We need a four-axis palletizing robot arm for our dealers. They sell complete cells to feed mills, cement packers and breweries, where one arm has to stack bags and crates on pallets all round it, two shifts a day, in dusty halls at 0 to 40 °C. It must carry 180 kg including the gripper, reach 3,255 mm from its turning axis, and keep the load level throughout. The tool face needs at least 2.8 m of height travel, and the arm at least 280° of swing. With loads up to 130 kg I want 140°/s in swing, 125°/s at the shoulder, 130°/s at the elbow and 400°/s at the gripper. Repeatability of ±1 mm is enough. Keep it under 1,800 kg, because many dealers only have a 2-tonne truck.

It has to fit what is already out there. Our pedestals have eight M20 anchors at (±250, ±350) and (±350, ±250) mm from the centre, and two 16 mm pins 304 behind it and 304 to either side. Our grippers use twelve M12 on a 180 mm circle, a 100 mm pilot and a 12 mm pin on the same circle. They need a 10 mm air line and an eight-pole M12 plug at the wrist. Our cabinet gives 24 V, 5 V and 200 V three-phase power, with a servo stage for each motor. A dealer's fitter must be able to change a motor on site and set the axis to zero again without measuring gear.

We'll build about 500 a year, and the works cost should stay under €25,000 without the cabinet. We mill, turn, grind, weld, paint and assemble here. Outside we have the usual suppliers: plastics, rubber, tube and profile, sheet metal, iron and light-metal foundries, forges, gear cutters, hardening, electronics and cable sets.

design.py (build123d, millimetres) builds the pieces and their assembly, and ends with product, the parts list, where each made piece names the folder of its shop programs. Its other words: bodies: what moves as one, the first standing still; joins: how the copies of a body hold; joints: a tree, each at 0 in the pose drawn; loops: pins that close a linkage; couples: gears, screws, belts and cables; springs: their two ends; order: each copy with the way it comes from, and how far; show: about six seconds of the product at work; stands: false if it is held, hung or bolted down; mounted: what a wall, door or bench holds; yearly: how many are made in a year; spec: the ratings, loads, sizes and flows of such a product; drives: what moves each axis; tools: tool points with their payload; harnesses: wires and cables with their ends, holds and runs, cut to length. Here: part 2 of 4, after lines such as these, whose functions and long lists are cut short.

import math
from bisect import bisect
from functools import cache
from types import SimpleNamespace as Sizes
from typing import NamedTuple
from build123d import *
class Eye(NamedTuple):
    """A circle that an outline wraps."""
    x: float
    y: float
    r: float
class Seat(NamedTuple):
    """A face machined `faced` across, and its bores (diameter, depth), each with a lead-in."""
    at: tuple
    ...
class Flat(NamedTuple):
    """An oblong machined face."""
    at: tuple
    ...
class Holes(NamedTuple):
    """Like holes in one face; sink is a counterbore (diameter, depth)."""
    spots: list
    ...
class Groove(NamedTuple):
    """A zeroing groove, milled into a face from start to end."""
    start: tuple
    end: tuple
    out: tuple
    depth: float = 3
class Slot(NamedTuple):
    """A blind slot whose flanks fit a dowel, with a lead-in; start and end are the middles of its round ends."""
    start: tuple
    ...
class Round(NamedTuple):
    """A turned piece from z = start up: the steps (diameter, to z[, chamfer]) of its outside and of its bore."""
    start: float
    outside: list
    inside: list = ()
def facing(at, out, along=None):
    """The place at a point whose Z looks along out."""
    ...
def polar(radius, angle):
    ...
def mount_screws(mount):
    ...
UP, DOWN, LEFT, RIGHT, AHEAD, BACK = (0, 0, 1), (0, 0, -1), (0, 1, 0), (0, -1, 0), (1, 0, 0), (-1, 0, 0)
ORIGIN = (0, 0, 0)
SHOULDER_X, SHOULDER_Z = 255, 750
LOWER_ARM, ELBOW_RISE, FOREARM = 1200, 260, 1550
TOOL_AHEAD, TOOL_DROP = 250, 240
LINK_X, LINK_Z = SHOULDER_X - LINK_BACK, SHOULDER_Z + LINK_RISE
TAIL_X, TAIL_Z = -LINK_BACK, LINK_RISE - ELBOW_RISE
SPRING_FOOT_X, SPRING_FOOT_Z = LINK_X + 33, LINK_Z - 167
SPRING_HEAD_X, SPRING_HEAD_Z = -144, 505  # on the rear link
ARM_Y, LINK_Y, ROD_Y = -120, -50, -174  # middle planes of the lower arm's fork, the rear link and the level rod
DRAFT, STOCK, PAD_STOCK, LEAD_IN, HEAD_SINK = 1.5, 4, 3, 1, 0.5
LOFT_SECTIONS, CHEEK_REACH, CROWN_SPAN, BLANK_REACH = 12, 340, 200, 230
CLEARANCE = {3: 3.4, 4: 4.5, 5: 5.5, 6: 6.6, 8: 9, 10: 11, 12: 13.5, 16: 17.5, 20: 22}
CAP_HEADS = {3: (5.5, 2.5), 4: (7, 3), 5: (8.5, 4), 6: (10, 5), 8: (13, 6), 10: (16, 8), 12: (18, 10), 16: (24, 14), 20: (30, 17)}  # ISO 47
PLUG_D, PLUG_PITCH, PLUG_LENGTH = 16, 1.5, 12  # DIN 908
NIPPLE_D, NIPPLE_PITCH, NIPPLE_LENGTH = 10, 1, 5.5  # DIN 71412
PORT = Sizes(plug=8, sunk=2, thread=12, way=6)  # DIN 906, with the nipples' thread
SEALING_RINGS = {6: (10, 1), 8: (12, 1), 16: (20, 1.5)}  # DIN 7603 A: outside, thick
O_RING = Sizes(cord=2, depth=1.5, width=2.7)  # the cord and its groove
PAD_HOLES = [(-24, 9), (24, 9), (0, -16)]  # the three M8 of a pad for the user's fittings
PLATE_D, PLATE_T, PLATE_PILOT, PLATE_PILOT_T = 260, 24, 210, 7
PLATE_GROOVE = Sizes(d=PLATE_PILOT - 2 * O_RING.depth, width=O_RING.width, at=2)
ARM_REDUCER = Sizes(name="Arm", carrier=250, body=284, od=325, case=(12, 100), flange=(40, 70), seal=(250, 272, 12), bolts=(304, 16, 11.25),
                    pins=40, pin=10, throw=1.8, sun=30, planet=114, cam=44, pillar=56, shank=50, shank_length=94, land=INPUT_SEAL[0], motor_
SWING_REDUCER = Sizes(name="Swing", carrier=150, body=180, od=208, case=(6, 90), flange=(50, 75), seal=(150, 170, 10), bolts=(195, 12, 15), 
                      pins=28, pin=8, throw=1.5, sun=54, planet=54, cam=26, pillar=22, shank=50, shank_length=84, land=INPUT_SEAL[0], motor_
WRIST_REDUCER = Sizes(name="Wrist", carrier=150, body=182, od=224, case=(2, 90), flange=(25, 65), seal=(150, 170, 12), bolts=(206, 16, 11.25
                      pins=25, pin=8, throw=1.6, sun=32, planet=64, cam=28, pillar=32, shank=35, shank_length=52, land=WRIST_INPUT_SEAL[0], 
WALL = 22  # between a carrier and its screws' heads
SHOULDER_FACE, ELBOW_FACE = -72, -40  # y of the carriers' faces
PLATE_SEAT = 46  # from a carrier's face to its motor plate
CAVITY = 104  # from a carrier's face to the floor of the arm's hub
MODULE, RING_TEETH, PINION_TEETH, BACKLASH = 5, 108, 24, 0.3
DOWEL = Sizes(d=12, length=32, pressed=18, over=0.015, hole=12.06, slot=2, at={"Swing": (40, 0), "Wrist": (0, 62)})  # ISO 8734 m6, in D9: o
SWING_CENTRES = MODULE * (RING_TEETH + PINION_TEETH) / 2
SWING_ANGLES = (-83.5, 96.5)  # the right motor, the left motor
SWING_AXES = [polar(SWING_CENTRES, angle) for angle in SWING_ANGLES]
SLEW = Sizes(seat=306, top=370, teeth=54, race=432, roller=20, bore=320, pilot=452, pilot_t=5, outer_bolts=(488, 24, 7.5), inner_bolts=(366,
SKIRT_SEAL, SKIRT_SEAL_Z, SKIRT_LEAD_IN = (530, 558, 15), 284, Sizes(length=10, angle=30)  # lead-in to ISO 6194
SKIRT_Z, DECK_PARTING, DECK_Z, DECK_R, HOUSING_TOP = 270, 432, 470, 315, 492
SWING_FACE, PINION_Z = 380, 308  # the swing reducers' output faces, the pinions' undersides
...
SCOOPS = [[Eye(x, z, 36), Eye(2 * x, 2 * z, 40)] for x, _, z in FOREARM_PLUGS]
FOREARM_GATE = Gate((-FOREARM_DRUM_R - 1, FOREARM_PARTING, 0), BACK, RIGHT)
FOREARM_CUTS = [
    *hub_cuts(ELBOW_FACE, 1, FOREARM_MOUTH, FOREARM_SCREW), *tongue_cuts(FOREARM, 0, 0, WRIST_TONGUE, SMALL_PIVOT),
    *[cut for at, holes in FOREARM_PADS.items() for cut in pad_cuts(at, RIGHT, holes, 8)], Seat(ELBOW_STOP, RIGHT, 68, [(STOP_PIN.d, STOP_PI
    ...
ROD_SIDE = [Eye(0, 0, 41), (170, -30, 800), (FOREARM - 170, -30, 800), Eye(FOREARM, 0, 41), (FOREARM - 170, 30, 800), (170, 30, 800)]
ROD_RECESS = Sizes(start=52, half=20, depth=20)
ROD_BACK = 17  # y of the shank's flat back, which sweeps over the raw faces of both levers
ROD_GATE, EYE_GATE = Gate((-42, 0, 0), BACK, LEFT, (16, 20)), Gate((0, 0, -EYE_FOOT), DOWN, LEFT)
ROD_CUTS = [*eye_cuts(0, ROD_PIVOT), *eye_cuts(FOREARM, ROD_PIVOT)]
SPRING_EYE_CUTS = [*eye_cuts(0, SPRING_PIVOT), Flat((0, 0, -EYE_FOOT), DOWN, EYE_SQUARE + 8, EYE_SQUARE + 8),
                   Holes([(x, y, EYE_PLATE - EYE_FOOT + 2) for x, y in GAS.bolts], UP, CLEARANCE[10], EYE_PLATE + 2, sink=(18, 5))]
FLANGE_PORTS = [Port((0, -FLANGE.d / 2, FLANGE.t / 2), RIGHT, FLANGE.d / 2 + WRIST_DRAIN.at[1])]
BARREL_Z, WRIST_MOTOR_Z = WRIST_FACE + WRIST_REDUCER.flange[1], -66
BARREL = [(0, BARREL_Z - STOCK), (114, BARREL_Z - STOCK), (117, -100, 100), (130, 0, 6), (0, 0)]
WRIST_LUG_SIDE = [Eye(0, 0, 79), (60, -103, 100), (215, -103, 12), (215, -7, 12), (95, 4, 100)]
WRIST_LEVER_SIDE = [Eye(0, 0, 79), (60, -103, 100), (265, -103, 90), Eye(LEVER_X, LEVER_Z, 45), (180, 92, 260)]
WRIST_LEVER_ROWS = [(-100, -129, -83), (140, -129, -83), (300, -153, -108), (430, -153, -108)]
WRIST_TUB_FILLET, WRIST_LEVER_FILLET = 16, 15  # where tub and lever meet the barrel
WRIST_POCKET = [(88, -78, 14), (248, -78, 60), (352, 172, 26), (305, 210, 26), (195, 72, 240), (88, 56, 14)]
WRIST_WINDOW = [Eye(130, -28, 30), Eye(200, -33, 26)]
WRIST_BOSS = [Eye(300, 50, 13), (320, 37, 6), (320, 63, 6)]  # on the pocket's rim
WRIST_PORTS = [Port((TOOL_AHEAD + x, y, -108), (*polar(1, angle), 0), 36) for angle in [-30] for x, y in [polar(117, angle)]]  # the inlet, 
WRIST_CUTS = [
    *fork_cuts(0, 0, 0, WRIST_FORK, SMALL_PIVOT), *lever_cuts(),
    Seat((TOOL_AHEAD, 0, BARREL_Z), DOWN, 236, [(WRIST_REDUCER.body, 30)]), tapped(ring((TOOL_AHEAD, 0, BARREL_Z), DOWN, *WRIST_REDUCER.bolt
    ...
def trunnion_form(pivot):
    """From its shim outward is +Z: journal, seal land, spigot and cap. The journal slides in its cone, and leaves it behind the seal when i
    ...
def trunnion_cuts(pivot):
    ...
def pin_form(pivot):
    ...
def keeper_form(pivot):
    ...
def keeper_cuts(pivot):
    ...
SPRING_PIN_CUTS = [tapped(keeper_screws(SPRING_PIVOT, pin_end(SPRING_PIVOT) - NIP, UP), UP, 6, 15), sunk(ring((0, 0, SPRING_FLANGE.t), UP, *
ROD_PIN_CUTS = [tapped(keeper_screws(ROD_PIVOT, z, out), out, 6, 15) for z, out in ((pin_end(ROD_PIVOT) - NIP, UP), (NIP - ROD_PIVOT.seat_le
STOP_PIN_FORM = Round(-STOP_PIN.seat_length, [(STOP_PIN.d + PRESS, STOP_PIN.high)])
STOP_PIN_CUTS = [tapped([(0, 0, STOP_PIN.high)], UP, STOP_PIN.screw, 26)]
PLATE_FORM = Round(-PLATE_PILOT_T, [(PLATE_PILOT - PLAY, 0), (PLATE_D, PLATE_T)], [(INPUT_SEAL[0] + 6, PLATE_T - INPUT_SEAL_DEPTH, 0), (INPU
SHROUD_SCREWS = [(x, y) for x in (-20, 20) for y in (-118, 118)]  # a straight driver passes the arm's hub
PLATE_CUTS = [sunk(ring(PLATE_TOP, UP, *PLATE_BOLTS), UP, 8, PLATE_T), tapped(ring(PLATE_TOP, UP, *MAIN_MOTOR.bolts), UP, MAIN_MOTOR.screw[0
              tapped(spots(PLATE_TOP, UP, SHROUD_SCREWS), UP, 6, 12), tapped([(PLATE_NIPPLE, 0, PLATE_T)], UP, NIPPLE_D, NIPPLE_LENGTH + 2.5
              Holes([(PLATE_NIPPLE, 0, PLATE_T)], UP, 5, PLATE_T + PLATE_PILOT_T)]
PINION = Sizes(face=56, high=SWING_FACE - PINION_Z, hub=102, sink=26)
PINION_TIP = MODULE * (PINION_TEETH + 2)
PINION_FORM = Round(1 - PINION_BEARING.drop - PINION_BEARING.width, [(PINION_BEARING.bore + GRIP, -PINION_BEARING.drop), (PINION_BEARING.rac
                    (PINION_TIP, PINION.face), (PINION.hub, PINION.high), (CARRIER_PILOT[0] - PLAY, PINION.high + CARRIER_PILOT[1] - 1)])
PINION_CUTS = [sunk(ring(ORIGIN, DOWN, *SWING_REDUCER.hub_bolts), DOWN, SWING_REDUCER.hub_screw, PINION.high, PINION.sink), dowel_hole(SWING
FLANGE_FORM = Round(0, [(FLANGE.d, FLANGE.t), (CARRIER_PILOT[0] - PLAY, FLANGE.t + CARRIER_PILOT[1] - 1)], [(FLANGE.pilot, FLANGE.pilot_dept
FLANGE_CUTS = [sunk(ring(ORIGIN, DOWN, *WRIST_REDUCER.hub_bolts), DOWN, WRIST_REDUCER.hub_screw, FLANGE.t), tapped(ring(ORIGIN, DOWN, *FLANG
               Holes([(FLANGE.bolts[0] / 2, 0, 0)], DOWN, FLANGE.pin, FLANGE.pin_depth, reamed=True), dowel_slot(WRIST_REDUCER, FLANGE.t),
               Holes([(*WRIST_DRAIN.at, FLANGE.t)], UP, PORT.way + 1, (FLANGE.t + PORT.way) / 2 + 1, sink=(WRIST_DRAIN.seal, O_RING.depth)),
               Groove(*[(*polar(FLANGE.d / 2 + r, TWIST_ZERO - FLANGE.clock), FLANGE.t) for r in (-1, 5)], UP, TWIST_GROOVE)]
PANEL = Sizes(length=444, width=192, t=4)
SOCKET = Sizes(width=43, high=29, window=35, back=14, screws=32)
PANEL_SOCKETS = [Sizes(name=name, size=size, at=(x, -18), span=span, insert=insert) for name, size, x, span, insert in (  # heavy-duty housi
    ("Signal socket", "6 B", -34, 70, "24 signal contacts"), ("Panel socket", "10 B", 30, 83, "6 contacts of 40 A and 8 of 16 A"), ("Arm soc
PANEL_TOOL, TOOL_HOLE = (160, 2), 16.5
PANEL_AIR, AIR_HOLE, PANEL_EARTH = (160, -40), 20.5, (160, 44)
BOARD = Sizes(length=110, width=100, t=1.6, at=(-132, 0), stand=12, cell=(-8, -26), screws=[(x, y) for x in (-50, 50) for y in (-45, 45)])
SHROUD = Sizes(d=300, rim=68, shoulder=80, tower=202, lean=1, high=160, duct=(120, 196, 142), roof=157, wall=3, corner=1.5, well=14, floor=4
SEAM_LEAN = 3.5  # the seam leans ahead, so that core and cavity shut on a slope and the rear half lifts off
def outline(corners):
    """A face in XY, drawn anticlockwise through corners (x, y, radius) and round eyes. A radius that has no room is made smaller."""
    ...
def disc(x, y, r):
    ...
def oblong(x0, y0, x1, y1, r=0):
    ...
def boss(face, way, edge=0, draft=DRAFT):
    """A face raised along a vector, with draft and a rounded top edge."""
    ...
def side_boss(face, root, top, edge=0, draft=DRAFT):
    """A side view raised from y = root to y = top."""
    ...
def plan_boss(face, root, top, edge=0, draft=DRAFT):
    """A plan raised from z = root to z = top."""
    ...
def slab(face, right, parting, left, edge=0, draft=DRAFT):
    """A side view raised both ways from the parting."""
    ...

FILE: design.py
def cheeks(rows, along):
    """All between a link's two cheeks, faired along X or Z through rows (station, right y, left y[, crest, fall right, fall left]).
    A cheek is fullest at its crest and has fallen by so much CROWN_SPAN from there."""
    stations = [r[0] for r in rows]
    columns = list(zip(*[(*r, 0, 0, 0)[1:6] for r in rows]))
    places = [stations[0] + (stations[-1] - stations[0]) * k / (LOFT_SECTIONS - 1) for k in range(LOFT_SECTIONS)]
    ribs = [[faired(stations, column, place) for column in columns] for place in places]
    sections = []
    for w in (-CHEEK_REACH, 0, CHEEK_REACH):
        sides = zip(*[(right + falls[0] * share, left - falls[1] * share) for right, left, crest, *falls in ribs for share in [((w - crest) / CROWN_SPAN) ** 2]])
        curves = [Edge.make_spline([Vector(place, y, w) if along == "X" else Vector(w, y, place) for place, y in zip(places, side)], parameters=list(range(LOFT_SECTIONS))) for side in sides]
        sections.append(Wire([curves[0], Edge.make_line(curves[0] @ 1, curves[1] @ 1), curves[1], Edge.make_line(curves[1] @ 0, curves[0] @ 0)]))
    return Solid.make_loft(sections)


def faired(stations, values, station):
    """The value at a station, on a smooth curve through the given ones that never overshoots them."""
    rates = [(b - a) / (t - s) for a, b, s, t in zip(values, values[1:], stations, stations[1:])]
    slopes = [rates[0], *(2 * p * q / (p + q) if p * q > 0 else 0 for p, q in zip(rates, rates[1:])), rates[-1]]
    k = min(bisect(stations, station), len(rates)) - 1
    step = stations[k + 1] - stations[k]
    t = (station - stations[k]) / step
    return (1 - t) ** 2 * ((1 + 2 * t) * values[k] + t * step * slopes[k]) + t * t * ((3 - 2 * t) * values[k + 1] + (t - 1) * step * slopes[k + 1])


def sculpted(side, rows, along, parting, edge):
    """A link's body: its side view with draft, between lofted cheeks, with rounded edges."""
    blank = slab(outline(side), parting - BLANK_REACH, parting, parting + BLANK_REACH)
    between = cheeks(rows, along)
    body = (blank & between).solid()
    return body.fillet(edge, [e for f in body.faces().filter_by(GeomType.BSPLINE) for e in f.edges()])


def blended(body, other, radius, mode=Mode.ADD, above=-math.inf):
    """One body joined to another, or cut by it, with a fillet where they meet above a height."""
    both = (body.fuse(other) if mode == Mode.ADD else body.cut(other)).solid()
    old, shells = {*body.edges(), *other.edges()}, (other.shell(), body.shell())
    return both.fillet(radius, [e for e in both.edges() if e not in old and (e @ 0.4).Z > above and all(shell.distance_to(e @ 0.4) < 1e-3 for shell in shells)])


def section(profile):
    """Half a section about Z from corners (radius, z[, fillet])."""
    return Plane.XZ * outline(profile)


def turned(profile):
    return Solid.revolve(section(profile), 360, Axis.Z)


def band(bore, od, low, high, edge=0):
    """Half the section of a plain ring."""
    return section([(bore / 2, low, edge if bore else 0), (od / 2, low, edge), (od / 2, high, edge), (bore / 2, high, edge if bore else 0)])


def o_ring_groove(spigot, low):
    return band(spigot - 2 * O_RING.depth, spigot + 1, low, low + O_RING.width)


def contour(start, steps, side):
    """The corners (radius, z) of a turned outside (side 1) or bore (side -1), with a chamfer on each edge that stands out."""
    corners, low = [], start
    for k, (d, high, *edge) in enumerate(steps):
        r, ends = d / 2, []
        for z, way, neighbour in ((low, 1, steps[k - 1:k]), (high, -1, steps[k + 1:k + 2])):
            stands = side * (d - neighbour[0][0]) / 2 if neighbour else r
            c = min(*edge or [LEAD_IN], stands / 2) if r and stands > 0 else 0
            ends += [(r - side * c, z), (r, z + way * c)][::way] if c else [(r, z)]
        corners, low = corners + ends, high
    return corners


def round_section(form):
    bore = form.inside or [(0, form.outside[-1][1])]
    return section(contour(form.start, form.outside, 1) + contour(form.start, bore, -1)[::-1])


def drum(x, z, profile):
    """A solid of revolution about a line along Y, from corners (radius, y[, fillet])."""
    return facing((x, 0, z), LEFT) * turned(profile)


def hole_core(x, z, d, right, left):
    """A round core along Y, with a tapered print at each end."""
    r = d / 2
    return drum(x, z, [(0, right - 40), (r - 3, right - 40), (r, right - 1), (r, left + 1), (r - 3, left + 40), (0, left + 40)])


def pin_cores(x, z):
    """The blind holes for a gas spring's pin on each side."""
    r = SPRING_PIVOT.seat / 2 - 5
    core = turned([(0, -52), (r - 1, -52, 4), (r, STOCK + 1), (r - 3, 70), (0, 70)])
    return [facing((x, LINK_Y + way * SPRING_BOSS, z), (0, way, 0)) * core for way in (1, -1)]


def pad(at, out, offsets, r=13, root=24):
    """A cast pad round some screw holes in a cheek, with its stock."""
    eyes = [Eye(*offset, r) for offset in sorted(offsets, key=lambda p: math.atan2(p[1], p[0]))]
    return facing(at, out) * plan_boss(outline(eyes) if len(eyes) > 1 else disc(*eyes[0]), -root, PAD_STOCK, draft=3)


def ingate(gate, length=0):
    """The ingate, from inside the casting to a length beyond its dressed face."""
    wide, high = (size / 2 for size in gate.size)
    narrow = wide - high * math.tan(math.radians(2 * DRAFT))
    form = outline([(wide, 0), (narrow, high), (-narrow, high), (-wide, 0), (-narrow, -high), (narrow, -high)])
    return facing(gate.at, gate.out, Vector(gate.pull).cross(Vector(gate.out))) * plan_boss(form, -8, length, draft=0)


def mount_pad(mount, root=24, r=13):
    return pad(mount.at, mount.out, mount_screws(mount), r, root)


def zero_pad(mount, root, inward=0):
    x, y = ZERO_PLATE.width / 2 + 1, ZERO_PLATE.length / 2
    return mounted_on(Location(), mount) * plan_boss(oblong(-x - inward, -y, x, y), 3, -root, draft=-DRAFT)


def pocket(corners, rows, mouth, beyond):
    """What a pocket takes out of a cheek: its walls lean in from y = mouth, and its floor follows the rows."""
    hollow = (side_boss(outline(corners), mouth, beyond, draft=2) & cheeks(rows, "X")).solid()
    return hollow.fillet(5, hollow.faces().filter_by(GeomType.BSPLINE).sort_by(Axis.Y)[0 if mouth > beyond else -1].edges())


def hole_form(holes):
    """One hole along -Z: counterbore, thread, and the drilling under it."""
    r, core = holes.d / 2, (holes.d - holes.pitch) / 2
    if holes.pitch and not holes.through:
        bottom = -holes.depth - 3 * holes.pitch
        return turned([(0, bottom - core * math.tan(math.radians(20))), (core, bottom), (core, -holes.depth), (r, -holes.depth), (r, 0.5), (0, 0.5)])
    if holes.reamed:
        return turned([(0, -holes.depth - 1 - r * math.tan(math.radians(20))), (r - 0.1, -holes.depth - 1), (r - 0.1, -holes.depth), (r, -holes.depth), (r, 0.5), (0, 0.5)])
    wide, deep = holes.sink or (holes.d, 0)
    return turned([(0, -holes.depth - 0.5), (r, -holes.depth - 0.5), *([(r, -deep), (wide / 2, -deep)] if deep else []), (wide / 2, 0.5), (0, 0.5)])


def seat_form(seat):
    profile, top = [(0, seat.clear), (seat.faced / 2, seat.clear), (seat.faced / 2, 0)], 0
    for d, depth in seat.bores:
        profile += [(d / 2 + LEAD_IN, -top), (d / 2, -top - LEAD_IN), (d / 2, -depth)]
        top = depth
    return turned([*profile, (0, -top)][::-1])


def machine(cuts):
    """Takes faces, seats and holes out of the part that is being built."""
    tools = []
    for cut in cuts:
        if isinstance(cut, Seat):
            tools.append(facing(cut.at, cut.out) * seat_form(cut))
        elif isinstance(cut, Flat):
            tools.append(facing(cut.at, cut.out) * Solid.extrude(Face.make_rect(cut.length, cut.width), (0, 0, cut.clear)))
        elif isinstance(cut, Groove):
            run = Vector(cut.end) - Vector(cut.start)
            tools.append(facing(cut.start, cut.out, run) * plan_boss(outline([Eye(x, 0, ZERO_KEY / 2) for x in (0, run.length)]), -cut.depth, 1, draft=0))
        elif isinstance(cut, Slot):
            run = Vector(cut.end) - Vector(cut.start)
            form = outline([Eye(x, 0, cut.width / 2) for x in (0, run.length)])
            tools.append(facing(cut.start, cut.out, run) * plan_boss(form, -cut.depth, -LEAD_IN, draft=0).fuse(plan_boss(form, -LEAD_IN, LEAD_IN, draft=-45)))
        else:
            form = hole_form(cut)
            tools += [facing(spot, cut.out) * form for spot in cut.spots]
    add(tools, mode=Mode.SUBTRACT)


# ---- Castings: each has a skin, which the pattern gives, and rooms, which cores leave ----

def octagon(half, corner, r):
    return outline([(x, y, r) for x, y in [(half, -corner), (half, corner), (corner, half), (-corner, half), (-half, corner), (-half, -corner), (-corner, -half), (corner, -half)]])


@cache
def base_skin():
    b = BASE_BODY
    skin = plan_boss(octagon(b.half, b.corner, 60), b.rise, b.top, 18, 4)
    skin = blended(skin, plan_boss(disc(0, 0, b.neck), b.top - 20, SLEW.seat + STOCK), 15)
    skin = blended(skin, plan_boss(oblong(BOX.face - 5.8, -BOX.half, -120, BOX.half, 16), b.rise, BOX.top, 8, 1.05), 8)  # connector box
    x, y, z = SWING_STOPS[1]
    shelf = plan_boss(oblong(x - 68, -y - 24, x + 28, y + 24, 12), b.top - 20, z + 3)
    lug = plan_boss(oblong(x - 58, STOP_PAD.d / 2 - y, x + 26, y - STOP_PAD.d / 2, 8), b.top, z + STOP_BLOCK.high, 5)
    lifting = [plan_boss(disc(x, y, 20), b.top - 5, z + 3, draft=3) for x, y, z in LIFTING_BOSSES]
    feet = [plan_boss(Rot(0, 0, angle) * outline(FOOT), b.rise, top, edge) for angle in (0, 90, 180, 270) for top, edge in ((FOOT_T + 3, 4), (-STOCK, 0))]
    return skin.fuse(shelf, lug, *lifting, *feet)


@cache
def base_rooms():
    b = BASE_BODY
    hollow = plan_boss(octagon(b.half - b.wall, b.corner - 9, 50), b.rise, b.top - b.wall, 14, 4)
    throat = turned([(0, 100), (b.neck - 24, 100), (b.neck - 27, 235, 14), (b.opening, 248, 6), (b.opening, SLEW.seat + STOCK + 1), (b.opening - 4, SLEW.seat + 50), (0, SLEW.seat + 50)])
    wide, high = BOX.opening
    tunnel = boss(facing(PANEL_AT, AHEAD) * Pos(0, 0, -12) * oblong(-wide / 2, -high / 2, wide / 2, high / 2, 18), (260, 0, 0), draft=0)
    stay = facing(BASE_MOUNT.at, UP) * plan_boss(oblong(-16, -42, 70, 42, 14), 26, -3)
    niche = plan_boss(oblong(230, -48, 304, 48, 12), 100, 182, 10)
    prints = [plan_boss(octagon(b.half - b.wall, b.corner - 9, 50), b.rise, -50, draft=5), plan_boss(oblong(BOX.face - 90, -wide / 2 - 12, BOX.face - 5.8, wide / 2 + 12), b.rise, BOX.top - 14, draft=0)]
    return [hollow.fuse(throat, tunnel, niche, *prints).cut(stay)]


def make_base():
    with BuildPart() as base:
        add([base_skin(), ingate(BASE_GATE)])
        add(base_rooms(), mode=Mode.SUBTRACT)
        machine(BASE_CUTS)
        with BuildSketch(Plane.XY.offset(SKIRT_SEAL_Z)):  # the skirt seal's seat
            Circle(BASE_BODY.neck + 2)
            Circle(SKIRT_SEAL[0] / 2, mode=Mode.SUBTRACT)
        extrude(amount=SLEW.seat - SKIRT_SEAL_Z, mode=Mode.SUBTRACT)
        chamfer(base.edges().group_by(Axis.Z)[-1].sort_by(SortBy.LENGTH)[-1], LEAD_IN)
    return base.part


@cache
def column_skin():
    skin = blended(sculpted(COLUMN_SIDE, COLUMN_ROWS, "Z", LINK_Y, 13), side_boss(outline(ARM_BAY), -220, DRUM_RIGHT + 3, 14), 6, Mode.SUBTRACT)
    shoulder = drum(SHOULDER_X, SHOULDER_Z, [(0, SHOULDER_FACE - 12), (NECK_R, SHOULDER_FACE - 12), (NECK_R + 2, DRUM_RIGHT, 5), (DRUM_R, DRUM_RIGHT, 2), (DRUM_R - 6, DRUM_LEFT, 10), (0, DRUM_LEFT)])
    skin = skin.fuse(plan_boss(outline(DECK_PLAN), DECK_PARTING, DECK_Z, 6)).fuse(shoulder)
    bosses = slab(disc(SPRING_FOOT_X, SPRING_FOOT_Z, SPRING_FLANGE.boss), LINK_Y - SPRING_BOSS - STOCK, LINK_Y, LINK_Y + SPRING_BOSS + STOCK, 3)
    horns = [side_boss(outline(horn), -20, 34, 5) for horn in HORNS]  # the shoulder's stops
    hatch = facing(HATCH.at, RIGHT) * plan_boss(oblong(-HATCH.length / 2 - 2, -HATCH.width / 2 - 2, HATCH.length / 2 + 2, HATCH.width / 2 + 2, 30), -34, 3)
    floor = SHOULDER_FACE + PLATE_SEAT + STOCK
    well = drum(SHOULDER_X, SHOULDER_Z, [(0, floor - 24), (PLATE_PILOT / 2 - 6, floor - 24, 4), (PLATE_PILOT / 2 - 5, floor), (WELL_FLOOR_R, floor, 8), (MOTOR_WELL, DRUM_LEFT + 2), (0, DRUM_LEFT + 2)])
    ribs = [side_boss(outline(COLUMN_RIB), -110, -130, 3), side_boss(outline(COLUMN_PANEL), -112, -136, 3)]
    return blended(skin, bosses, 8).fuse(*horns, *ribs, side_boss(outline(HAUNCH), DRUM_RIGHT + 5, 84, 5), hatch, mount_pad(COLUMN_MOUNT)).cut(well)


@cache
def turntable_skin():
    skirt = turned([(0, SKIRT_Z - STOCK), (DECK_R - 15, SKIRT_Z - STOCK), (DECK_R - 1, DECK_PARTING), (0, DECK_PARTING)])
    housings = []
    for angle in SWING_ANGLES:  # stepped round pinion, reducer and motor plate
        for r, half, underside in HOUSING_STEPS:
            housings.append(plan_boss(Rot(0, 0, angle) * outline([(200, -half, 20), Eye(SWING_CENTRES, 0, r), (200, half, 20)]), DECK_PARTING - 10, underside, 10))
        housings += [plan_boss(Rot(0, 0, angle) * outline(HOUSING_PLAN), DECK_PARTING, top, 6) for top in (DECK_PARTING - 26, HOUSING_TOP + STOCK)]
    tail = plan_boss(outline([(-230, 150, 12), *DECK_PLAN[1:], (-230, -170, 12)]), DECK_PARTING, DECK_PARTING - 24, 6)
    lug = plan_boss(outline(SWING_LUG), DECK_PARTING, SWING_LUG_Z, 6, 1.2)  # the swing's stop
    ears = [plan_boss(outline(ear), DECK_PARTING, DECK_PARTING + 26, 5) for ear in EARS]
    return column_skin().fuse(skirt.fuse(*housings, tail, lug, *ears))


@cache
def turntable_rooms():
    skirt = turned([(0, SKIRT_Z - 50), (SKIRT_SEAL[1] / 2 - 10, SKIRT_Z - 50), (SKIRT_SEAL[1] / 2 - 5, SKIRT_Z - STOCK - 1), (SKIRT_SEAL[1] / 2 - 7, SLEW.top - 9, 6), (110, SLEW.top - 9),
                    (110, SLEW.top + 35), (115, SLEW.top + 40), (205, SLEW.top + 40), (222, SLEW.top + 18, 10), (DECK_R - 32, SLEW.top + 18, 12), (DECK_R - 30, DECK_Z - 24, 16), (0, DECK_Z - 24)])
    flanks = [plan_boss(Rot(0, 0, angle) * outline(HOUSING_ROOM), DECK_Z - 12, SLEW.top + 16, 8) for angle in SWING_ANGLES]
    sleeve = turned([(0, 360), (110, 360), (110, 398, 8), (130, 414, 8), (130, DECK_Z), (0, DECK_Z)])
    skirt = skirt.fuse(*flanks).cut(*[Pos(x, y) * sleeve for x, y in SWING_AXES])
    pinion, case, mouth = MODULE * (PINION_TEETH / 2 + 1) + 5, SWING_REDUCER.body / 2 - 5, PLATE_PILOT / 2 - 5
    ledge = SWING_FACE + SWING_REDUCER.flange[0] + STOCK
    gearbox = turned([(0, PINION_Z - 4), (pinion, PINION_Z - 4, 4), (pinion, SWING_FACE + 2), (case, SWING_FACE + 2), (case, ledge), (mouth, ledge), (mouth, HOUSING_TOP + STOCK + 1), (mouth - 4, HOUSING_TOP + 50), (0, HOUSING_TOP + 50)])
    wide, high = HATCH.window
    window = facing(HATCH.at, RIGHT) * plan_boss(oblong(-wide / 2, -high / 2, wide / 2, high / 2, 24), -70, 3, draft=0)
    tower = sculpted(COLUMN_ROOM_SIDE, [(z - 20, right + COLUMN_WALL, left - COLUMN_WALL, *crown) for z, right, left, *crown in COLUMN_ROWS], "Z", LINK_Y, 10)
    tower = tower.cut(side_boss(Pos(-COLUMN_WALL, 0) * outline(ARM_BAY), -220, DRUM_RIGHT + COLUMN_WALL + 3, 14), side_boss(disc(SHOULDER_X, SHOULDER_Z, DRUM_R - 4), -100, 200, draft=0),
                      side_boss(disc(SPRING_FOOT_X, SPRING_FOOT_Z, SPRING_BAR), -200, 200, draft=0))
    return [skirt.fuse(tower, window, *[Pos(x, y) * gearbox for x, y in SWING_AXES]),
            *pin_cores(SPRING_FOOT_X, SPRING_FOOT_Z), hole_core(LINK_X, LINK_Z, LARGE_PIVOT.cored, LINK_Y - TONGUE - 2, LINK_Y + TONGUE + 2), hole_core(SHOULDER_X, SHOULDER_Z, 70, SHOULDER_FACE - 12, SHOULDER_FACE + WALL + STOCK)]


def make_turntable():
    with BuildPart() as turntable:
        add([turntable_skin(), ingate(TURNTABLE_GATE)])
        add(turntable_rooms(), mode=Mode.SUBTRACT)
        machine([*TURNTABLE_CUTS, *RACE_RELIEFS, DECK_HOLES, *port_cuts(TURNTABLE_PORTS)])
        r, flare = SKIRT_SEAL[1] / 2, SKIRT_LEAD_IN.length * math.tan(math.radians(SKIRT_LEAD_IN.angle))
        revolve(section([(r - flare, SKIRT_Z), (r + flare, SKIRT_Z), (r - flare, SKIRT_Z + 2 * SKIRT_LEAD_IN.length)]), Axis.Z, mode=Mode.SUBTRACT)
    return turntable.part


def fork_room(side, x, y, z, parting, pivot, lug=LUG):
    """The gap between two lugs, and the holes through them."""
    gap = slab(outline(side), y - FORK + lug, parting, y + FORK - lug, 5)
    return gap.fuse(hole_core(x, z, pivot.spigot - 10, y - FORK - STOCK, y + FORK + STOCK))


@cache
def lower_arm_skin():
    skin = blended(sculpted(ARM_RIM_SIDE, ARM_RIM_ROWS, "Z", ARM_PARTING, 7), sculpted(ARM_WEB_SIDE, ARM_WEB_ROWS, "Z", ARM_PARTING, 13), 8)
    dish = side_boss(disc(0, 0, 147), ARM_HUB_FLOOR - 24, ARM_HUB_FLOOR, 6, 12)
    knobs = [side_boss(disc(x, z, r), ARM_HUB_FLOOR + 4, ARM_HUB_FLOOR - high, 4, 10) for x, z, r, high in ((0, 0, 34, 12), (0, ARM_PLUG_AT[2], 21, 8), (124, -42, 40, 30), (-124, 42, 40, 30))]
    middle = sum(SHOULDER_STOP_ANGLES) / 2
    lug = side_boss(Rot(0, 0, middle) * outline([(196, -23, 8), (243, -33, 8), (243, 33, 8), (196, 23, 8)]), -60, SHOULDER_STOP_Y + STOP_PAD.high, 4)
    pads = [pad(at, LEFT, PAD_HOLES, 16, 30) for at in ARM_PADS] + [pad(at, LEFT, [(0, 0)], 21) for at in SHOULDER_STOPS] + [zero_pad(SHOULDER_ZERO, SHOULDER_ZERO.at[1] - ARM_PARTING, 10)]
    return skin.cut(dish.cut(*knobs)).fuse(lug, *pads)


@cache
def lower_arm_rooms():
    flange, body, step = ARM_REDUCER.od / 2 - 2, ARM_REDUCER.body / 2 - 4, SHOULDER_FACE - ARM_REDUCER.flange[1] + STOCK
    floor, mouth = SHOULDER_FACE - CAVITY + STOCK, ARM_MOUTH + STOCK + 1
    hub = drum(0, 0, [(0, floor), (body - 1, floor, 4), (body, step), (flange - 2, step, 4), (flange, mouth), (flange - 4, mouth + 50), (0, mouth + 50)])
    return [hub, sculpted(ARM_ROOM_SIDE, ARM_ROOM_ROWS, "Z", ARM_PARTING, 10), fork_room(ARM_GAP_SIDE, 0, ARM_Y, LOWER_ARM, ARM_PARTING, SMALL_PIVOT)]


def make_lower_arm():
    with BuildPart() as arm:
        add([lower_arm_skin(), ingate(ARM_GATE)])
        add(lower_arm_rooms(), mode=Mode.SUBTRACT)
        machine(LOWER_ARM_CUTS)
    return arm.part


def link_body(side, rows, edge, crown=()):
    return sculpted(side, [(z, LINK_Y - half, LINK_Y + half, *crown) for z, half in rows], "Z", LINK_Y, edge)


@cache
def rear_link_skin():
    skin = blended(link_body(LINK_RIM_SIDE, LINK_RIM_ROWS, 7), link_body(LINK_WEB_SIDE, LINK_WEB_ROWS, 14, LINK_CROWN), 8)
    bosses = slab(disc(SPRING_HEAD_X, SPRING_HEAD_Z, SPRING_FLANGE.boss), LINK_Y - SPRING_BOSS - STOCK, LINK_Y, LINK_Y + SPRING_BOSS + STOCK, 3)
    pads = [pad(at, LEFT, PAD_HOLES, 16, 32) for at in LINK_PADS] + [mount_pad(LINK_MOUNT), mount_pad(LINK_BACK_MOUNT, 30), mount_pad(LINK_TOP_MOUNT, 46)]
    return blended(skin, bosses, 12).fuse(*pads)


@cache
def rear_link_rooms():
    short, long = (link_body(side, LINK_ROOM_ROWS, 12) for side in LINK_ROOM_SIDES)
    foot, head = (fork_room(side, 0, LINK_Y, z, LINK_Y, pivot, LINK_LUG) for side, z, pivot in zip(LINK_GAP_SIDES, (0, LOWER_ARM), (LARGE_PIVOT, SMALL_PIVOT)))
    bar = outline([(-240, SPRING_HEAD_Z - SPRING_BAR), Eye(SPRING_HEAD_X, SPRING_HEAD_Z, SPRING_BAR), (-240, SPRING_HEAD_Z + SPRING_BAR)])
    return [short.fuse(foot), long.cut(side_boss(bar, -200, 200, draft=0)), head, *pin_cores(SPRING_HEAD_X, SPRING_HEAD_Z)]


def make_rear_link():
    with BuildPart() as link:
        add([rear_link_skin(), ingate(LINK_GATE)])
        add(rear_link_rooms(), mode=Mode.SUBTRACT)
        machine(REAR_LINK_CUTS)
    return link.part


@cache
def elbow_bracket_skin():
    left = ELBOW_FACE + 8 + STOCK
    skin = drum(0, 0, [(0, BRACKET_RIGHT), (BRACKET_R - 2, BRACKET_RIGHT, 10), (BRACKET_R + 1, BRACKET_PARTING), (BRACKET_R - 1, left, 3), (0, left)])
    skin = blended(skin, sculpted(LEVER_SIDE, LEVER_ROWS, "X", -135, 9), 10)
    leg = slab(outline(LEG_SIDE), ARM_Y - TONGUE - 2, BRACKET_PARTING, ARM_Y + TONGUE + 2, 6)
    skin = blended(skin, blended(sculpted(TAIL_SIDE, TAIL_ROWS, "X", BRACKET_PARTING, 8), leg, 6), 3)
    r = ARM_REDUCER.carrier / 2
    groove = drum(0, 0, [(r + 11, left - 24, 6), (r + 38, left - 24, 6), (r + 41, left + 1), (r + 42, left + 40), (r + 7, left + 40), (r + 8, left + 1)])
    pockets = [pocket(LEVER_POCKET, [(x, right - 20, left - 24) for x, right, left in LEVER_ROWS], -185, -40), pocket(TAIL_POCKET, [(x, right + 22, left + 20) for x, right, left in TAIL_ROWS], 25, -160)]
    lugs = [side_boss(Rot(0, 0, angle) * oblong(160, -20, ELBOW_STOP_R + 18, 20, 10), BRACKET_PARTING, 4, 5) for angle in ELBOW_STOP_LUGS]
    return skin.cut(*pockets).fuse(*lugs, side_boss(outline(BRACKET_BOSS), -150, -192, 3)).cut(groove).fuse(mount_pad(TAIL_MOUNT, 42), mount_pad(ARCH_MOUNT, 28), *[pad(at, LEFT, BRACKET_PAD_HOLES, 15, 116) for at in BRACKET_PADS])

@cache
def elbow_bracket_rooms():
    floor = ELBOW_FACE - PLATE_SEAT - STOCK
    well = drum(0, 0, [(0, BRACKET_RIGHT - 50), (BRACKET_WELL - 2, BRACKET_RIGHT - 50), (BRACKET_WELL + 3, BRACKET_RIGHT - 1), (BRACKET_WELL - 1, floor, 6), (PLATE_PILOT / 2 - 5, floor), (PLATE_PILOT / 2 - 6, floor + 24, 4), (0, floor + 24)])
    gallery = slab(outline(LEG_ROOM_SIDE), ARM_Y - TONGUE + 22, ARM_Y, ARM_Y + TONGUE - 22, 6).cut(side_boss(disc(0, 0, BRACKET_WELL + 4), floor - 8, 0, draft=0))
    return [well.fuse(gallery, hole_core(0, 0, 70, ELBOW_FACE - WALL - STOCK, ELBOW_FACE + 8 + STOCK)),
            hole_core(0, -ELBOW_RISE, SMALL_PIVOT.cored, ARM_Y - TONGUE - 2, ARM_Y + TONGUE + 2), hole_core(TAIL_X, TAIL_Z, SMALL_PIVOT.cored, LINK_Y - TONGUE - 2, LINK_Y + TONGUE + 2)]


def make_elbow_bracket():
    with BuildPart() as bracket:
        add([elbow_bracket_skin(), ingate(BRACKET_GATE)])
        add(elbow_bracket_rooms(), mode=Mode.SUBTRACT)
        machine(BRACKET_CUTS)
    return bracket.part


@cache
def forearm_skin():
    r, mouth = FOREARM_DRUM_R, FOREARM_MOUTH - STOCK
    hub = drum(0, 0, [(0, mouth), (r - 2, mouth), (r, FOREARM_PARTING), (r - 2, 90, 60), (r - 26, 150), (0, 150)])
    skin = blended(sculpted(FOREARM_SIDE, FOREARM_ROWS, "X", FOREARM_PARTING, 17), hub, 8)
    tongue = slab(disc(FOREARM, 0, 68), -WRIST_TONGUE - STOCK, FOREARM_PARTING, WRIST_TONGUE + STOCK, 3)
    pads = [pad(at, RIGHT, holes, 18, 14) for at, holes in FOREARM_PADS.items()] + [pad(ELBOW_STOP, RIGHT, [(0, 0)], 33, 14), zero_pad(ELBOW_ZERO, 14), mount_pad(HUB_MOUNT, 20, 17), mount_pad(WINDOW_MOUNT, 16, 17)]
    scoops = [side_boss(outline(scoop), 250, FOREARM_BULKHEAD + 3, 5, 3) for scoop in SCOOPS]
    return skin.cut(*scoops).fuse(tongue, *pads, *[pad(at, LEFT, BOSS_HOLES, 17, 14) for at in FOREARM_BOSSES])


@cache
def forearm_rooms():
    flange, body, step = ARM_REDUCER.od / 2 - 2, ARM_REDUCER.body / 2 - 4, ELBOW_FACE + ARM_REDUCER.flange[1] - STOCK
    floor, mouth = ELBOW_FACE + CAVITY - STOCK, FOREARM_MOUTH - STOCK - 1
    hub = drum(0, 0, [(0, mouth - 50), (flange - 4, mouth - 50), (flange, mouth), (flange - 1, step, 4), (body, step), (body - 1, floor, 4), (0, floor)])
    rows = [(x, right + FOREARM_WALL, left - FOREARM_WALL - 1, *crown) for x, right, left, *crown in FOREARM_ROWS]
    hollow = (side_boss(outline(FOREARM_ROOM_SIDE), -50, 250, draft=1) & cheeks(rows, "X")).solid()
    hollow = hollow.fillet(8, [edge for face in hollow.faces().filter_by(GeomType.BSPLINE) for edge in face.edges()])
    bulkhead = side_boss(disc(0, 0, FOREARM_DRUM_R), 0, FOREARM_BULKHEAD + 3, 12)
    bosses = [facing(at, LEFT) * plan_boss(disc(0, 0, 34), 0, 32, 8) for at in FOREARM_PADS] + [facing(FOREARM_CLAMP.seat, LEFT) * plan_boss(oblong(-16, -34, 16, 34, 8), -16, 0)]
    x, y, z = ELBOW_STOP  # the stop pin's boss, tied to the top wall
    bosses += [side_boss(face, y, y + STOP_PIN.seat_length + high, 6) for face, high in ((disc(x, z, 42), 10), (oblong(x - 20, z, x + 20, z + 80, 8), 0))]
    bosses += [facing(mount.at, RIGHT) * plan_boss(disc(0, 0, 40), 0, 28, 6) for mount in (HUB_MOUNT, WINDOW_MOUNT)]
    windows = [side_boss(outline(WINDOWS[0]), 150, 290), slab(outline(WINDOWS[1]), -50, FOREARM_PARTING, 210)]
    scoops = [side_boss(outline([eye._replace(r=eye.r + FOREARM_WALL) for eye in scoop]), 250, 60, draft=3) for scoop in SCOOPS]
    return [hub, hollow.cut(bulkhead, *bosses, *scoops).fuse(*windows, hole_core(x, z, STOP_PIN.d - 8, y - 3, y + STOP_PIN.seat_length + 10)), hole_core(FOREARM, 0, SMALL_PIVOT.cored, -WRIST_TONGUE - STOCK, WRIST_TONGUE + STOCK)]


def make_forearm():
    with BuildPart() as forearm:
        add([forearm_skin(), ingate(FOREARM_GATE)])
        add(forearm_rooms(), mode=Mode.SUBTRACT)
        machine(FOREARM_CUTS)
    return forearm.part


@cache
def level_rod_skin():
    half, r = ROD_PIVOT.eye / 2, ROD_RECESS
    eyes = [slab(disc(x, 0, 39), -half - 3, 0, half + 3) for x in (0, FOREARM)]
    groove = side_boss(oblong(r.start, -r.half, FOREARM - r.start, r.half, 10), -half, r.depth - half, 5, 3)
    return slab(outline(ROD_SIDE), 1 - half, 0, ROD_BACK, 5).fuse(*eyes).cut(groove)


@cache
def level_rod_rooms():
    return [hole_core(x, 0, ROD_PIVOT.od - 8, -ROD_PIVOT.eye / 2 - 3, ROD_PIVOT.eye / 2 + 3) for x in (0, FOREARM)]


def make_level_rod():
    with BuildPart() as rod:
        add([level_rod_skin(), ingate(ROD_GATE)])
        add(level_rod_rooms(), mode=Mode.SUBTRACT)
        machine(ROD_CUTS)
    return rod.part


@cache
def wrist_housing_skin():
    tub = slab(oblong(80, -99, TOOL_AHEAD, -12, 16), -100, 0, 100, 8)
    skin = blended(Pos(TOOL_AHEAD, 0) * turned(BARREL), tub, WRIST_TUB_FILLET)
    skin = blended(skin, side_boss(outline(WRIST_LUG_SIDE), WRIST_FORK - LUG, WRIST_FORK + STOCK, 6), 3)
    skin = blended(skin, sculpted(WRIST_LEVER_SIDE, WRIST_LEVER_ROWS, "X", -40, 6), WRIST_LEVER_FILLET)
    return skin.cut(pocket(WRIST_POCKET, [(x, right - 20, right + 16) for x, right, _ in WRIST_LEVER_ROWS], -160, -100)).fuse(side_boss(outline(WRIST_BOSS), -125, -157, 2))


@cache
def wrist_housing_rooms():
    floor, body = WRIST_MOTOR_Z + STOCK, WRIST_REDUCER.body / 2 - 4
    tub = plan_boss(outline([(96, -99, 24), Eye(TOOL_AHEAD, 0, 104), (96, 104, 24)]), 240, floor, 6, 0)
    gears = Pos(TOOL_AHEAD, 0) * turned([(0, BARREL_Z - 50), (body, BARREL_Z - 48), (body, WRIST_MOTOR_Z - 27, 8), (60, WRIST_MOTOR_Z - 27), (56, WRIST_MOTOR_Z - 20, 4), (21, WRIST_MOTOR_Z - 20), (21, floor + 5), (0, floor + 5)])
    return [tub.fuse(gears, side_boss(outline(WRIST_WINDOW), -50, -170)), hole_core(0, 0, SMALL_PIVOT.spigot - 10, -WRIST_FORK - STOCK, WRIST_FORK + STOCK)]


def make_wrist_housing():
    with BuildPart() as housing:
        add(wrist_housing_skin())
        add(wrist_housing_rooms(), mode=Mode.SUBTRACT)
        machine([*WRIST_CUTS, *port_cuts(WRIST_PORTS)])
    return housing.part


@cache
def spring_eye_skin():
    half, foot = SPRING_PIVOT.eye / 2 + 3, EYE_SQUARE / 2
    eye = slab(outline([Eye(0, 0, EYE_R), (-42, 8 - EYE_FOOT, 6), (42, 8 - EYE_FOOT, 6)]), -half, 0, half, 4)
    return blended(eye, slab(oblong(-foot - 1, -EYE_FOOT - STOCK, foot + 1, EYE_PLATE - EYE_FOOT + 1, 6), -foot, 0, foot, 4), 3)


@cache
def spring_eye_rooms():
    return [hole_core(0, 0, SPRING_PIVOT.od - 8, -SPRING_PIVOT.eye / 2 - 3, SPRING_PIVOT.eye / 2 + 3)]


def make_spring_eye():
    with BuildPart() as eye:
        add(spring_eye_skin())
        add(spring_eye_rooms(), mode=Mode.SUBTRACT)
        machine(SPRING_EYE_CUTS)
    return eye.part


# ---- Turned pieces ----

def turned_piece(form, cuts):
    with BuildPart() as piece:
        revolve(round_section(form), Axis.Z)
        machine(cuts)
    return piece.part


def make_small_trunnion():
    return turned_piece(trunnion_form(SMALL_PIVOT), trunnion_cuts(SMALL_PIVOT))


def make_large_trunnion():
    return turned_piece(trunnion_form(LARGE_PIVOT), trunnion_cuts(LARGE_PIVOT))


def make_rod_pin():
    return turned_piece(pin_form(ROD_PIVOT), ROD_PIN_CUTS)


def make_spring_pin():
    return turned_piece(pin_form(SPRING_PIVOT), SPRING_PIN_CUTS)


def make_stop_pin():
    return turned_piece(STOP_PIN_FORM, STOP_PIN_CUTS)


def make_rod_keeper():
    return turned_piece(keeper_form(ROD_PIVOT), keeper_cuts(ROD_PIVOT))


def make_spring_keeper():
    return turned_piece(keeper_form(SPRING_PIVOT), keeper_cuts(SPRING_PIVOT))


def make_tool_flange():
    return turned_piece(FLANGE_FORM, [*FLANGE_CUTS, *port_cuts(FLANGE_PORTS)])


def make_motor_plate():
    with BuildPart() as plate:
        revolve(round_section(PLATE_FORM), Axis.Z)
        revolve(o_ring_groove(PLATE_PILOT, -PLATE_GROOVE.at - O_RING.width), Axis.Z, mode=Mode.SUBTRACT)
        machine(PLATE_CUTS)
    return plate.part


def gear_outline(teeth):
    """Involute teeth of 20 degrees, one of them on +X, each thinner by half the backlash."""
    pitch = MODULE * teeth / 2
    base, root, tip = pitch * math.cos(math.radians(20)), pitch - 1.25 * MODULE, pitch + MODULE

    def rolled(r):
        return math.degrees(math.tan(math.acos(base / r)) - math.acos(base / r))

    foot = max(base, root)
    flank = [(r, 90 / teeth - math.degrees(BACKLASH / 4 / pitch) + rolled(pitch) - rolled(r)) for r in (foot + (tip - foot) * (k / 5) ** 1.5 for k in range(6))]
    edges = []
    for middle in (360 * k / teeth for k in range(teeth)):
        for way in (-1, 1):
            edges.append(Edge.make_spline([Vector(*polar(r, middle + way * half)) for r, half in flank]))
            edges += [Edge.make_line(*(polar(r, middle + way * flank[0][1]) for r in (root, foot)))] if foot > root else []
        edges.append(Edge.make_three_point_arc(*(polar(tip, middle + way * flank[-1][1]) for way in (-1, 0, 1))))
        edges.append(Edge.make_three_point_arc(*(polar(root, middle + turn) for turn in (flank[0][1], 180 / teeth, 360 / teeth - flank[0][1]))))
    return Face(Wire(edges))


def make_swing_pinion():
    with BuildPart() as pinion:
        revolve(round_section(PINION_FORM._replace(outside=[step for step in PINION_FORM.outside if step[0] < PINION_TIP])), Axis.Z)
        with BuildSketch() as teeth:
            add(gear_outline(PINION_TEETH))
            fillet(teeth.vertices().sort_by_distance(ORIGIN)[:2 * PINION_TEETH], 0.46 * MODULE)
        extrude(amount=PINION.face)
        tip = PINION_TIP / 2
        for z, way in ((0, 1), (PINION.face, -1)):  # the teeth's lead-ins
            revolve(section([(tip - 2 * LEAD_IN, z - way * LEAD_IN), (tip + LEAD_IN, z - way * LEAD_IN), (tip + LEAD_IN, z + 2 * way * LEAD_IN)]), Axis.Z, mode=Mode.SUBTRACT)
        machine(PINION_CUTS)
    return pinion.part


# ---- Sheet ----

def bend_centre(angle):
    return STRIP.t + STRIP.radius if angle > 0 else -STRIP.radius


def stay_legs(stay):
    """Each leg's place, and its outline in the flat."""
    place, legs = Location(), []
    for length, angle in stay.legs:
        start, corner = (0, 0) if legs else (-STRIP.foot, 6)
        legs.append((place, outline([(start, -STRIP.half, corner), (length, -STRIP.half), (length, STRIP.half), (start, STRIP.half, corner)])))
        place = place * Pos(length, 0, bend_centre(angle)) * Rot(0, -angle, 0) * Pos(0, 0, -bend_centre(angle))
    return [*legs, (place, outline([(0, -STRIP.half), *stay.tip, (0, STRIP.half)]))]


def stay_seat(stay):
    along, across, turn, side = stay.seat
    return stay_legs(stay)[-1][0] * Pos(along, across, STRIP.t * (side > 0)) * Rot(0, 0, turn) * Rot(180 * (side < 0), 0, 0)


def bent_stay(stay):
    legs = stay_legs(stay)
    with BuildPart() as strip:
        for (place, leg), (length, angle) in zip(legs, [*stay.legs, (0, 0)]):
            add(place * Solid.extrude(leg, (0, 0, STRIP.t)))
            if angle:
                edge = Face.make_rect(2 * STRIP.half, STRIP.t, Plane((length, 0, STRIP.t / 2), x_dir=LEFT, z_dir=AHEAD))
                add(place * Solid.revolve(edge, abs(angle), Axis((length, 0, bend_centre(angle)), RIGHT if angle > 0 else LEFT)))
        for place, d in ((Location(), CLEARANCE[6]), (stay_seat(stay), 6)):
            with Locations(place), GridLocations(0, CLAMP_SPAN, 1, 2):
                Cylinder(d / 2, 3 * STRIP.t, mode=Mode.SUBTRACT)
    return strip.part


def make_base_stay():
    return bent_stay(BASE_STAY)


def make_swing_stay():
    return bent_stay(SWING_STAY)


def make_column_stay():
    return bent_stay(COLUMN_STAY)


def make_link_stay():
    return bent_stay(LINK_STAY)


def make_arch_stay():
    return bent_stay(ARCH_STAY)


def make_window_stay():
    return bent_stay(WINDOW_STAY)


def make_panel_stay():
    return bent_stay(PANEL_STAY)


def sheet_piece(blank, t):
    with BuildPart() as sheet:
        extrude(blank, t)
    return sheet.part


def shim_blank(pivot):
    with BuildSketch() as blank:
        Circle(pivot.cap / 2 - LEAD_IN)
        Circle(pivot.spigot / 2 + LEAD_IN, mode=Mode.SUBTRACT)
        with PolarLocations(pivot.bolts[0] / 2, *pivot.bolts[1:]):
            Circle(CLEARANCE[pivot.screw] / 2, mode=Mode.SUBTRACT)
    return blank.face()


def make_small_shim():
    return sheet_piece(shim_blank(SMALL_PIVOT), SHIM_T)


def make_large_shim():
    return sheet_piece(shim_blank(LARGE_PIVOT), SHIM_T)


def zero_blank():
    with BuildSketch() as blank:
        RectangleRounded(ZERO_PLATE.width, ZERO_PLATE.length, 3)
        with Locations((ZERO_PLATE.width / 2, 0)):
            Rectangle(2 * ZERO_PLATE.slot, ZERO_KEY, mode=Mode.SUBTRACT)
        with Locations(*ZERO_PLATE.screws):
            Circle(CLEARANCE[ZERO_PLATE.screw] / 2, mode=Mode.SUBTRACT)
    return blank.face()


def make_zero_plate():
    return sheet_piece(zero_blank(), ZERO_PLATE.t)


def socket_window(socket):
    return SOCKET.window, socket.span - 18


def socket_screws(socket):
    return [(x * SOCKET.screws / 2, y * socket.span / 2) for x in (-1, 1) for y in (-1, 1)]


def panel_blank():
    with BuildSketch() as blank:
        RectangleRounded(PANEL.length, PANEL.width, 10)
        with Locations(*PANEL_SCREWS, PANEL_EARTH, *[(y - PANEL_MOUNT.at[1], PANEL_MOUNT.at[2] - BOX.middle) for y, _ in mount_screws(PANEL_MOUNT)]):
            Circle(CLEARANCE[6] / 2, mode=Mode.SUBTRACT)
        for socket in PANEL_SOCKETS:
            with Locations(socket.at):
                RectangleRounded(*socket_window(socket), 2, mode=Mode.SUBTRACT)
        for at, d in ((PANEL_AIR, AIR_HOLE), (PANEL_TOOL, TOOL_HOLE)):
            with Locations(at):
                Circle(d / 2, mode=Mode.SUBTRACT)
        with Locations(BOARD.at), Locations(*BOARD.screws):
            Circle(CLEARANCE[3] / 2, mode=Mode.SUBTRACT)
    return blank.face()


def panel_threads():
    return [(socket.at[0] + u, socket.at[1] + v, 4) for socket in PANEL_SOCKETS for u, v in socket_screws(socket)]


def make_connector_panel():
    blank = panel_blank()
    with BuildPart() as panel:
        extrude(blank, PANEL.t)
        for x, y, d in panel_threads():
            with Locations((x, y)):
                Hole(d / 2)
    return panel.part


def hatch_blank():
    with BuildSketch() as blank:
        RectangleRounded(HATCH.length, HATCH.width, 28)
        with Locations(*HATCH.screws):
            Circle(CLEARANCE[6] / 2, mode=Mode.SUBTRACT)
        with Locations(HATCH.exit):
            Circle(HATCH.hole / 2, mode=Mode.SUBTRACT)
    return blank.face()


def make_hatch_cover():
    return sheet_piece(hatch_blank(), HATCH.t)


def make_encoder_board():
    with BuildPart() as board:
        with BuildSketch():
            Rectangle(BOARD.length, BOARD.width)
            with Locations(*BOARD.screws):
                Circle(1.6, mode=Mode.SUBTRACT)
            with Locations(BOARD.cell), Locations((2.75, 6), (49.25, -6)):  # the cell holder's rivets
                Circle(1.3, mode=Mode.SUBTRACT)
        extrude(amount=BOARD.t)
    return board.part


# ---- Moulded shroud round each swing motor: open below and above for its air, and in two halves, of which the rear one comes off for greasing ----

@cache
def shroud_form(inset):
    """The shroud's outside, or with an inset its inside: drum, tower and duct, less the wells for its screws. Each corner is rounded with half a wall inside, and a wall more outside."""
    s, slope = SHROUD, math.tan(math.radians(DRAFT))
    r, half = s.d / 2 - inset, s.tower / 2 - inset
    valley, ridge = s.corner + inset, s.corner + s.wall - inset
    skirt = turned([(0, 0), (r, 0), (r - slope * (s.rim - inset), s.rim - inset, 6 - inset), (90, s.shoulder - inset), (0, s.shoulder - inset)])
    tower = plan_boss(oblong(-half, -half, half, half, 22 - inset), 0, s.high, draft=s.lean)
    wide, *reaches = s.duct
    duct = Solid.make_loft([Pos(0, 0, z) * oblong(inset - out, -side, 0, side, 14 - inset).outer_wire() for z, out in zip((0, s.high), reaches) for side in [wide / 2 - inset - z * slope]], ruled=True)
    duct = duct.split(Plane.XY.offset(s.roof - inset), Keep.BOTTOM)
    parts = [skirt, tower, duct.fillet(ridge, duct.faces().sort_by(Axis.Z)[-1].edges())]
    body = skirt.fuse(*parts[1:]).solid()
    body = body.fillet(valley, [edge for edge in body.edges() if edge.center().Z > s.wall and sum(part.shell().distance_to(edge @ 0.4) < 1e-3 for part in parts) > 1])
    low, well = max(s.floor - 2 * inset, 0), s.well / 2 + inset
    for x, y in SHROUD_SCREWS:
        body = blended(body, Pos(x, y) * turned([(0, low), (well, low, max(s.corner - inset, 0)), (well + slope * s.shoulder, s.shoulder + low), (0, s.shoulder + low)]), ridge, Mode.SUBTRACT, above=s.floor)
    return body


def shroud_seam(way):
    """The face in which a half ends; it looks into that half."""
    return Plane(Pos(0, 0, SHROUD.high / 2) * Rot(0, SEAM_LEAN, 0) * facing((way * SHROUD.seam / 2, 0, 0), (way, 0, 0)))


def shroud_side(way):
    """The outside, ahead of the seam or behind it."""
    return shroud_form(0).split(shroud_seam(way))


def shroud_clip(way):
    """The place of a cable clip on the tower's right side; the cable runs along X, under the screw."""
    return Pos(0, -SHROUD.tower / 2) * Rot(-SHROUD.lean, 0, 0) * facing((way * SHROUD_CLIP.x, 0, SHROUD_CLIP.z), RIGHT, BACK)


def shroud_clip_hole(way):
    return Holes([point(shroud_clip(way))], heading(shroud_clip(way)), CLEARANCE[6], SHROUD.wall)


def shroud_half(way):
    with BuildPart() as shroud:
        add(shroud_side(way))
        add(shroud_form(SHROUD.wall), mode=Mode.SUBTRACT)
        with Locations(*SHROUD_SCREWS):
            Hole(CLEARANCE[6] / 2)
        machine([shroud_clip_hole(way)])
    return shroud.part


def make_front_shroud():
    return shroud_half(1)


def make_rear_shroud():
    return shroud_half(-1)


# ---- Standard parts ----

def hexagon(across, z):
    return Pos(0, 0, z) * outline([polar(across / math.sqrt(3), 60 * k + 30) for k in range(6)])


def make_screw(d, length):
    head, key = CAP_HEADS[d]
    with BuildPart() as screw:
        revolve(section([(0, -length), (0.45 * d, -length), (d / 2, 0.05 * d - length), (d / 2, 0), (head / 2, 0), (head / 2, 0.9 * d), (head / 2 - 0.1 * d, d), (0, d)]), Axis.Z)
        extrude(hexagon(key, d), 0.55 * d, DOWN, mode=Mode.SUBTRACT)
    return screw.part


def make_plug():
    r = PLUG_D / 2
    with BuildPart() as plug:
        revolve(section([(0, -PLUG_LENGTH), (r - 1, -PLUG_LENGTH), (r, 1 - PLUG_LENGTH), (r, 0), (10.5, 0), (10.5, 3, 0.5), (0, 3)]), Axis.Z)
        extrude(hexagon(8, 3), 7.5, DOWN, mode=Mode.SUBTRACT)
    return plug.part


def make_grease_nipple():
    r = NIPPLE_D / 2
    with BuildPart() as nipple:
        revolve(section([(0, -NIPPLE_LENGTH), (r, -NIPPLE_LENGTH, 0.6), (r, 0), (3, 3), (2.45, 4.4), (2.45, 5.8), (3.25, 6.8), (3.25, 7.9), (1.6, 10.5), (0, 10.5)]), Axis.Z)
        extrude(hexagon(11, 0), 3, UP)
    return nipple.part


def make_taper_plug():
    """Its thread tapers 1:16 and is drawn parallel"""
    with BuildPart() as plug:
        revolve(round_section(Round(-PORT.plug, [(NIPPLE_D, 0, 0.6)])), Axis.Z)
        extrude(hexagon(5, 0), 4, DOWN, mode=Mode.SUBTRACT)
    return plug.part


def make_washer(bore, od, t):
    with BuildPart() as washer:
        revolve(band(bore, od, 0, t), Axis.Z)
    return washer.part


def make_sealing_ring(d):
    return make_washer(d + 0.2, *SEALING_RINGS[d])


def make_nut(d, across, high):
    with BuildPart() as nut:
        extrude(hexagon(across, 0), high, UP)
        Hole(d / 2)
    return nut.part


def make_dowel_pin():
    with BuildPart() as dowel:
        revolve(round_section(Round(0, [(DOWEL.d + DOWEL.over, DOWEL.length)])), Axis.Z)
    return dowel.part


def make_o_ring(bore):
    """Its cord is drawn round; groove and bore squeeze it by a quarter."""
    with BuildPart() as o_ring:
        Torus((bore - O_RING.depth) / 2, O_RING.cord / 2)
    return o_ring.part


def make_seal(lip, seat, width):
    """A lip seal to DIN 3760: its air side lies on z = 0, and lip and rim are drawn a few tenths into shaft and bore."""
    form = [(0.93, 0), (1.015, 0.1), (1.015, 0.9), (0.93, 1), (0.74, 1), (0.72, 0.28), (0.28, 0.28), (0.28, 0.95), (0.17, 0.95), (-0.04, 0.72), (0.16, 0.28), (0.16, 0)]
    with BuildPart() as seal:
        revolve(section([((lip + a * (seat - lip)) / 2, b * width) for a, b in form]), Axis.Z)
    return seal.part


def make_taper_cup(pivot):
    low, high = (0.04 + (z - pivot.apex) * math.tan(math.radians(TAPER.race)) for z in (0, pivot.cup))
    with BuildPart() as cup:
        revolve(section([(low, 0), (pivot.od / 2, 0, TAPER.corner), (pivot.od / 2, pivot.cup), (high, pivot.cup)]), Axis.Z)
    return cup.part


def make_taper_cone(pivot):
    half, long = math.radians(TAPER.race - TAPER.lean), 0.68 * pivot.cone
    front, low, high = (pivot.width - share * pivot.cone for share in (1, 0.87, 0.19))
    small, large = ((z - pivot.apex) * math.tan(math.radians(TAPER.lean) - half) + 0.3 for z in (low, high))
    with BuildPart() as cone:
        revolve(section([(pivot.bore / 2, front), (small + 1, front), (small + 1, low), (small, low), (large, high), (large + 0.3 * pivot.roller, high),
                         (large + 0.3 * pivot.roller, pivot.width), (pivot.bore / 2, pivot.width, TAPER.corner)]), Axis.Z)
        rollers = [polar(pivot.middle + end * long / 2, 90 - TAPER.lean - side * math.degrees(half)) for end, side in ((-1, -1), (-1, 1), (1, 1), (1, -1))]
        revolve(section([(r, z + pivot.apex) for r, z in rollers]), Axis.Z)  # the rollers as an unbroken ring
    return cone.part


def ball_rows(bore, od, width, rows, play=0):
    """The rolling elements of a bearing, drawn as unbroken rings."""
    r = min(0.14 * (od - bore), 0.38 * width / rows) + play
    return [Plane.XZ * disc((bore + od) / 4, width * (k + 0.5) / rows, r) for k in range(rows)]


def make_inner_ring(pivot):
    with BuildPart() as inner:
        revolve([band(pivot.bore, pivot.bore + 0.36 * (pivot.od - pivot.bore), 0, pivot.width, 1), *ball_rows(pivot.bore, pivot.od, pivot.width, 2)], Axis.Z)
    return inner.part
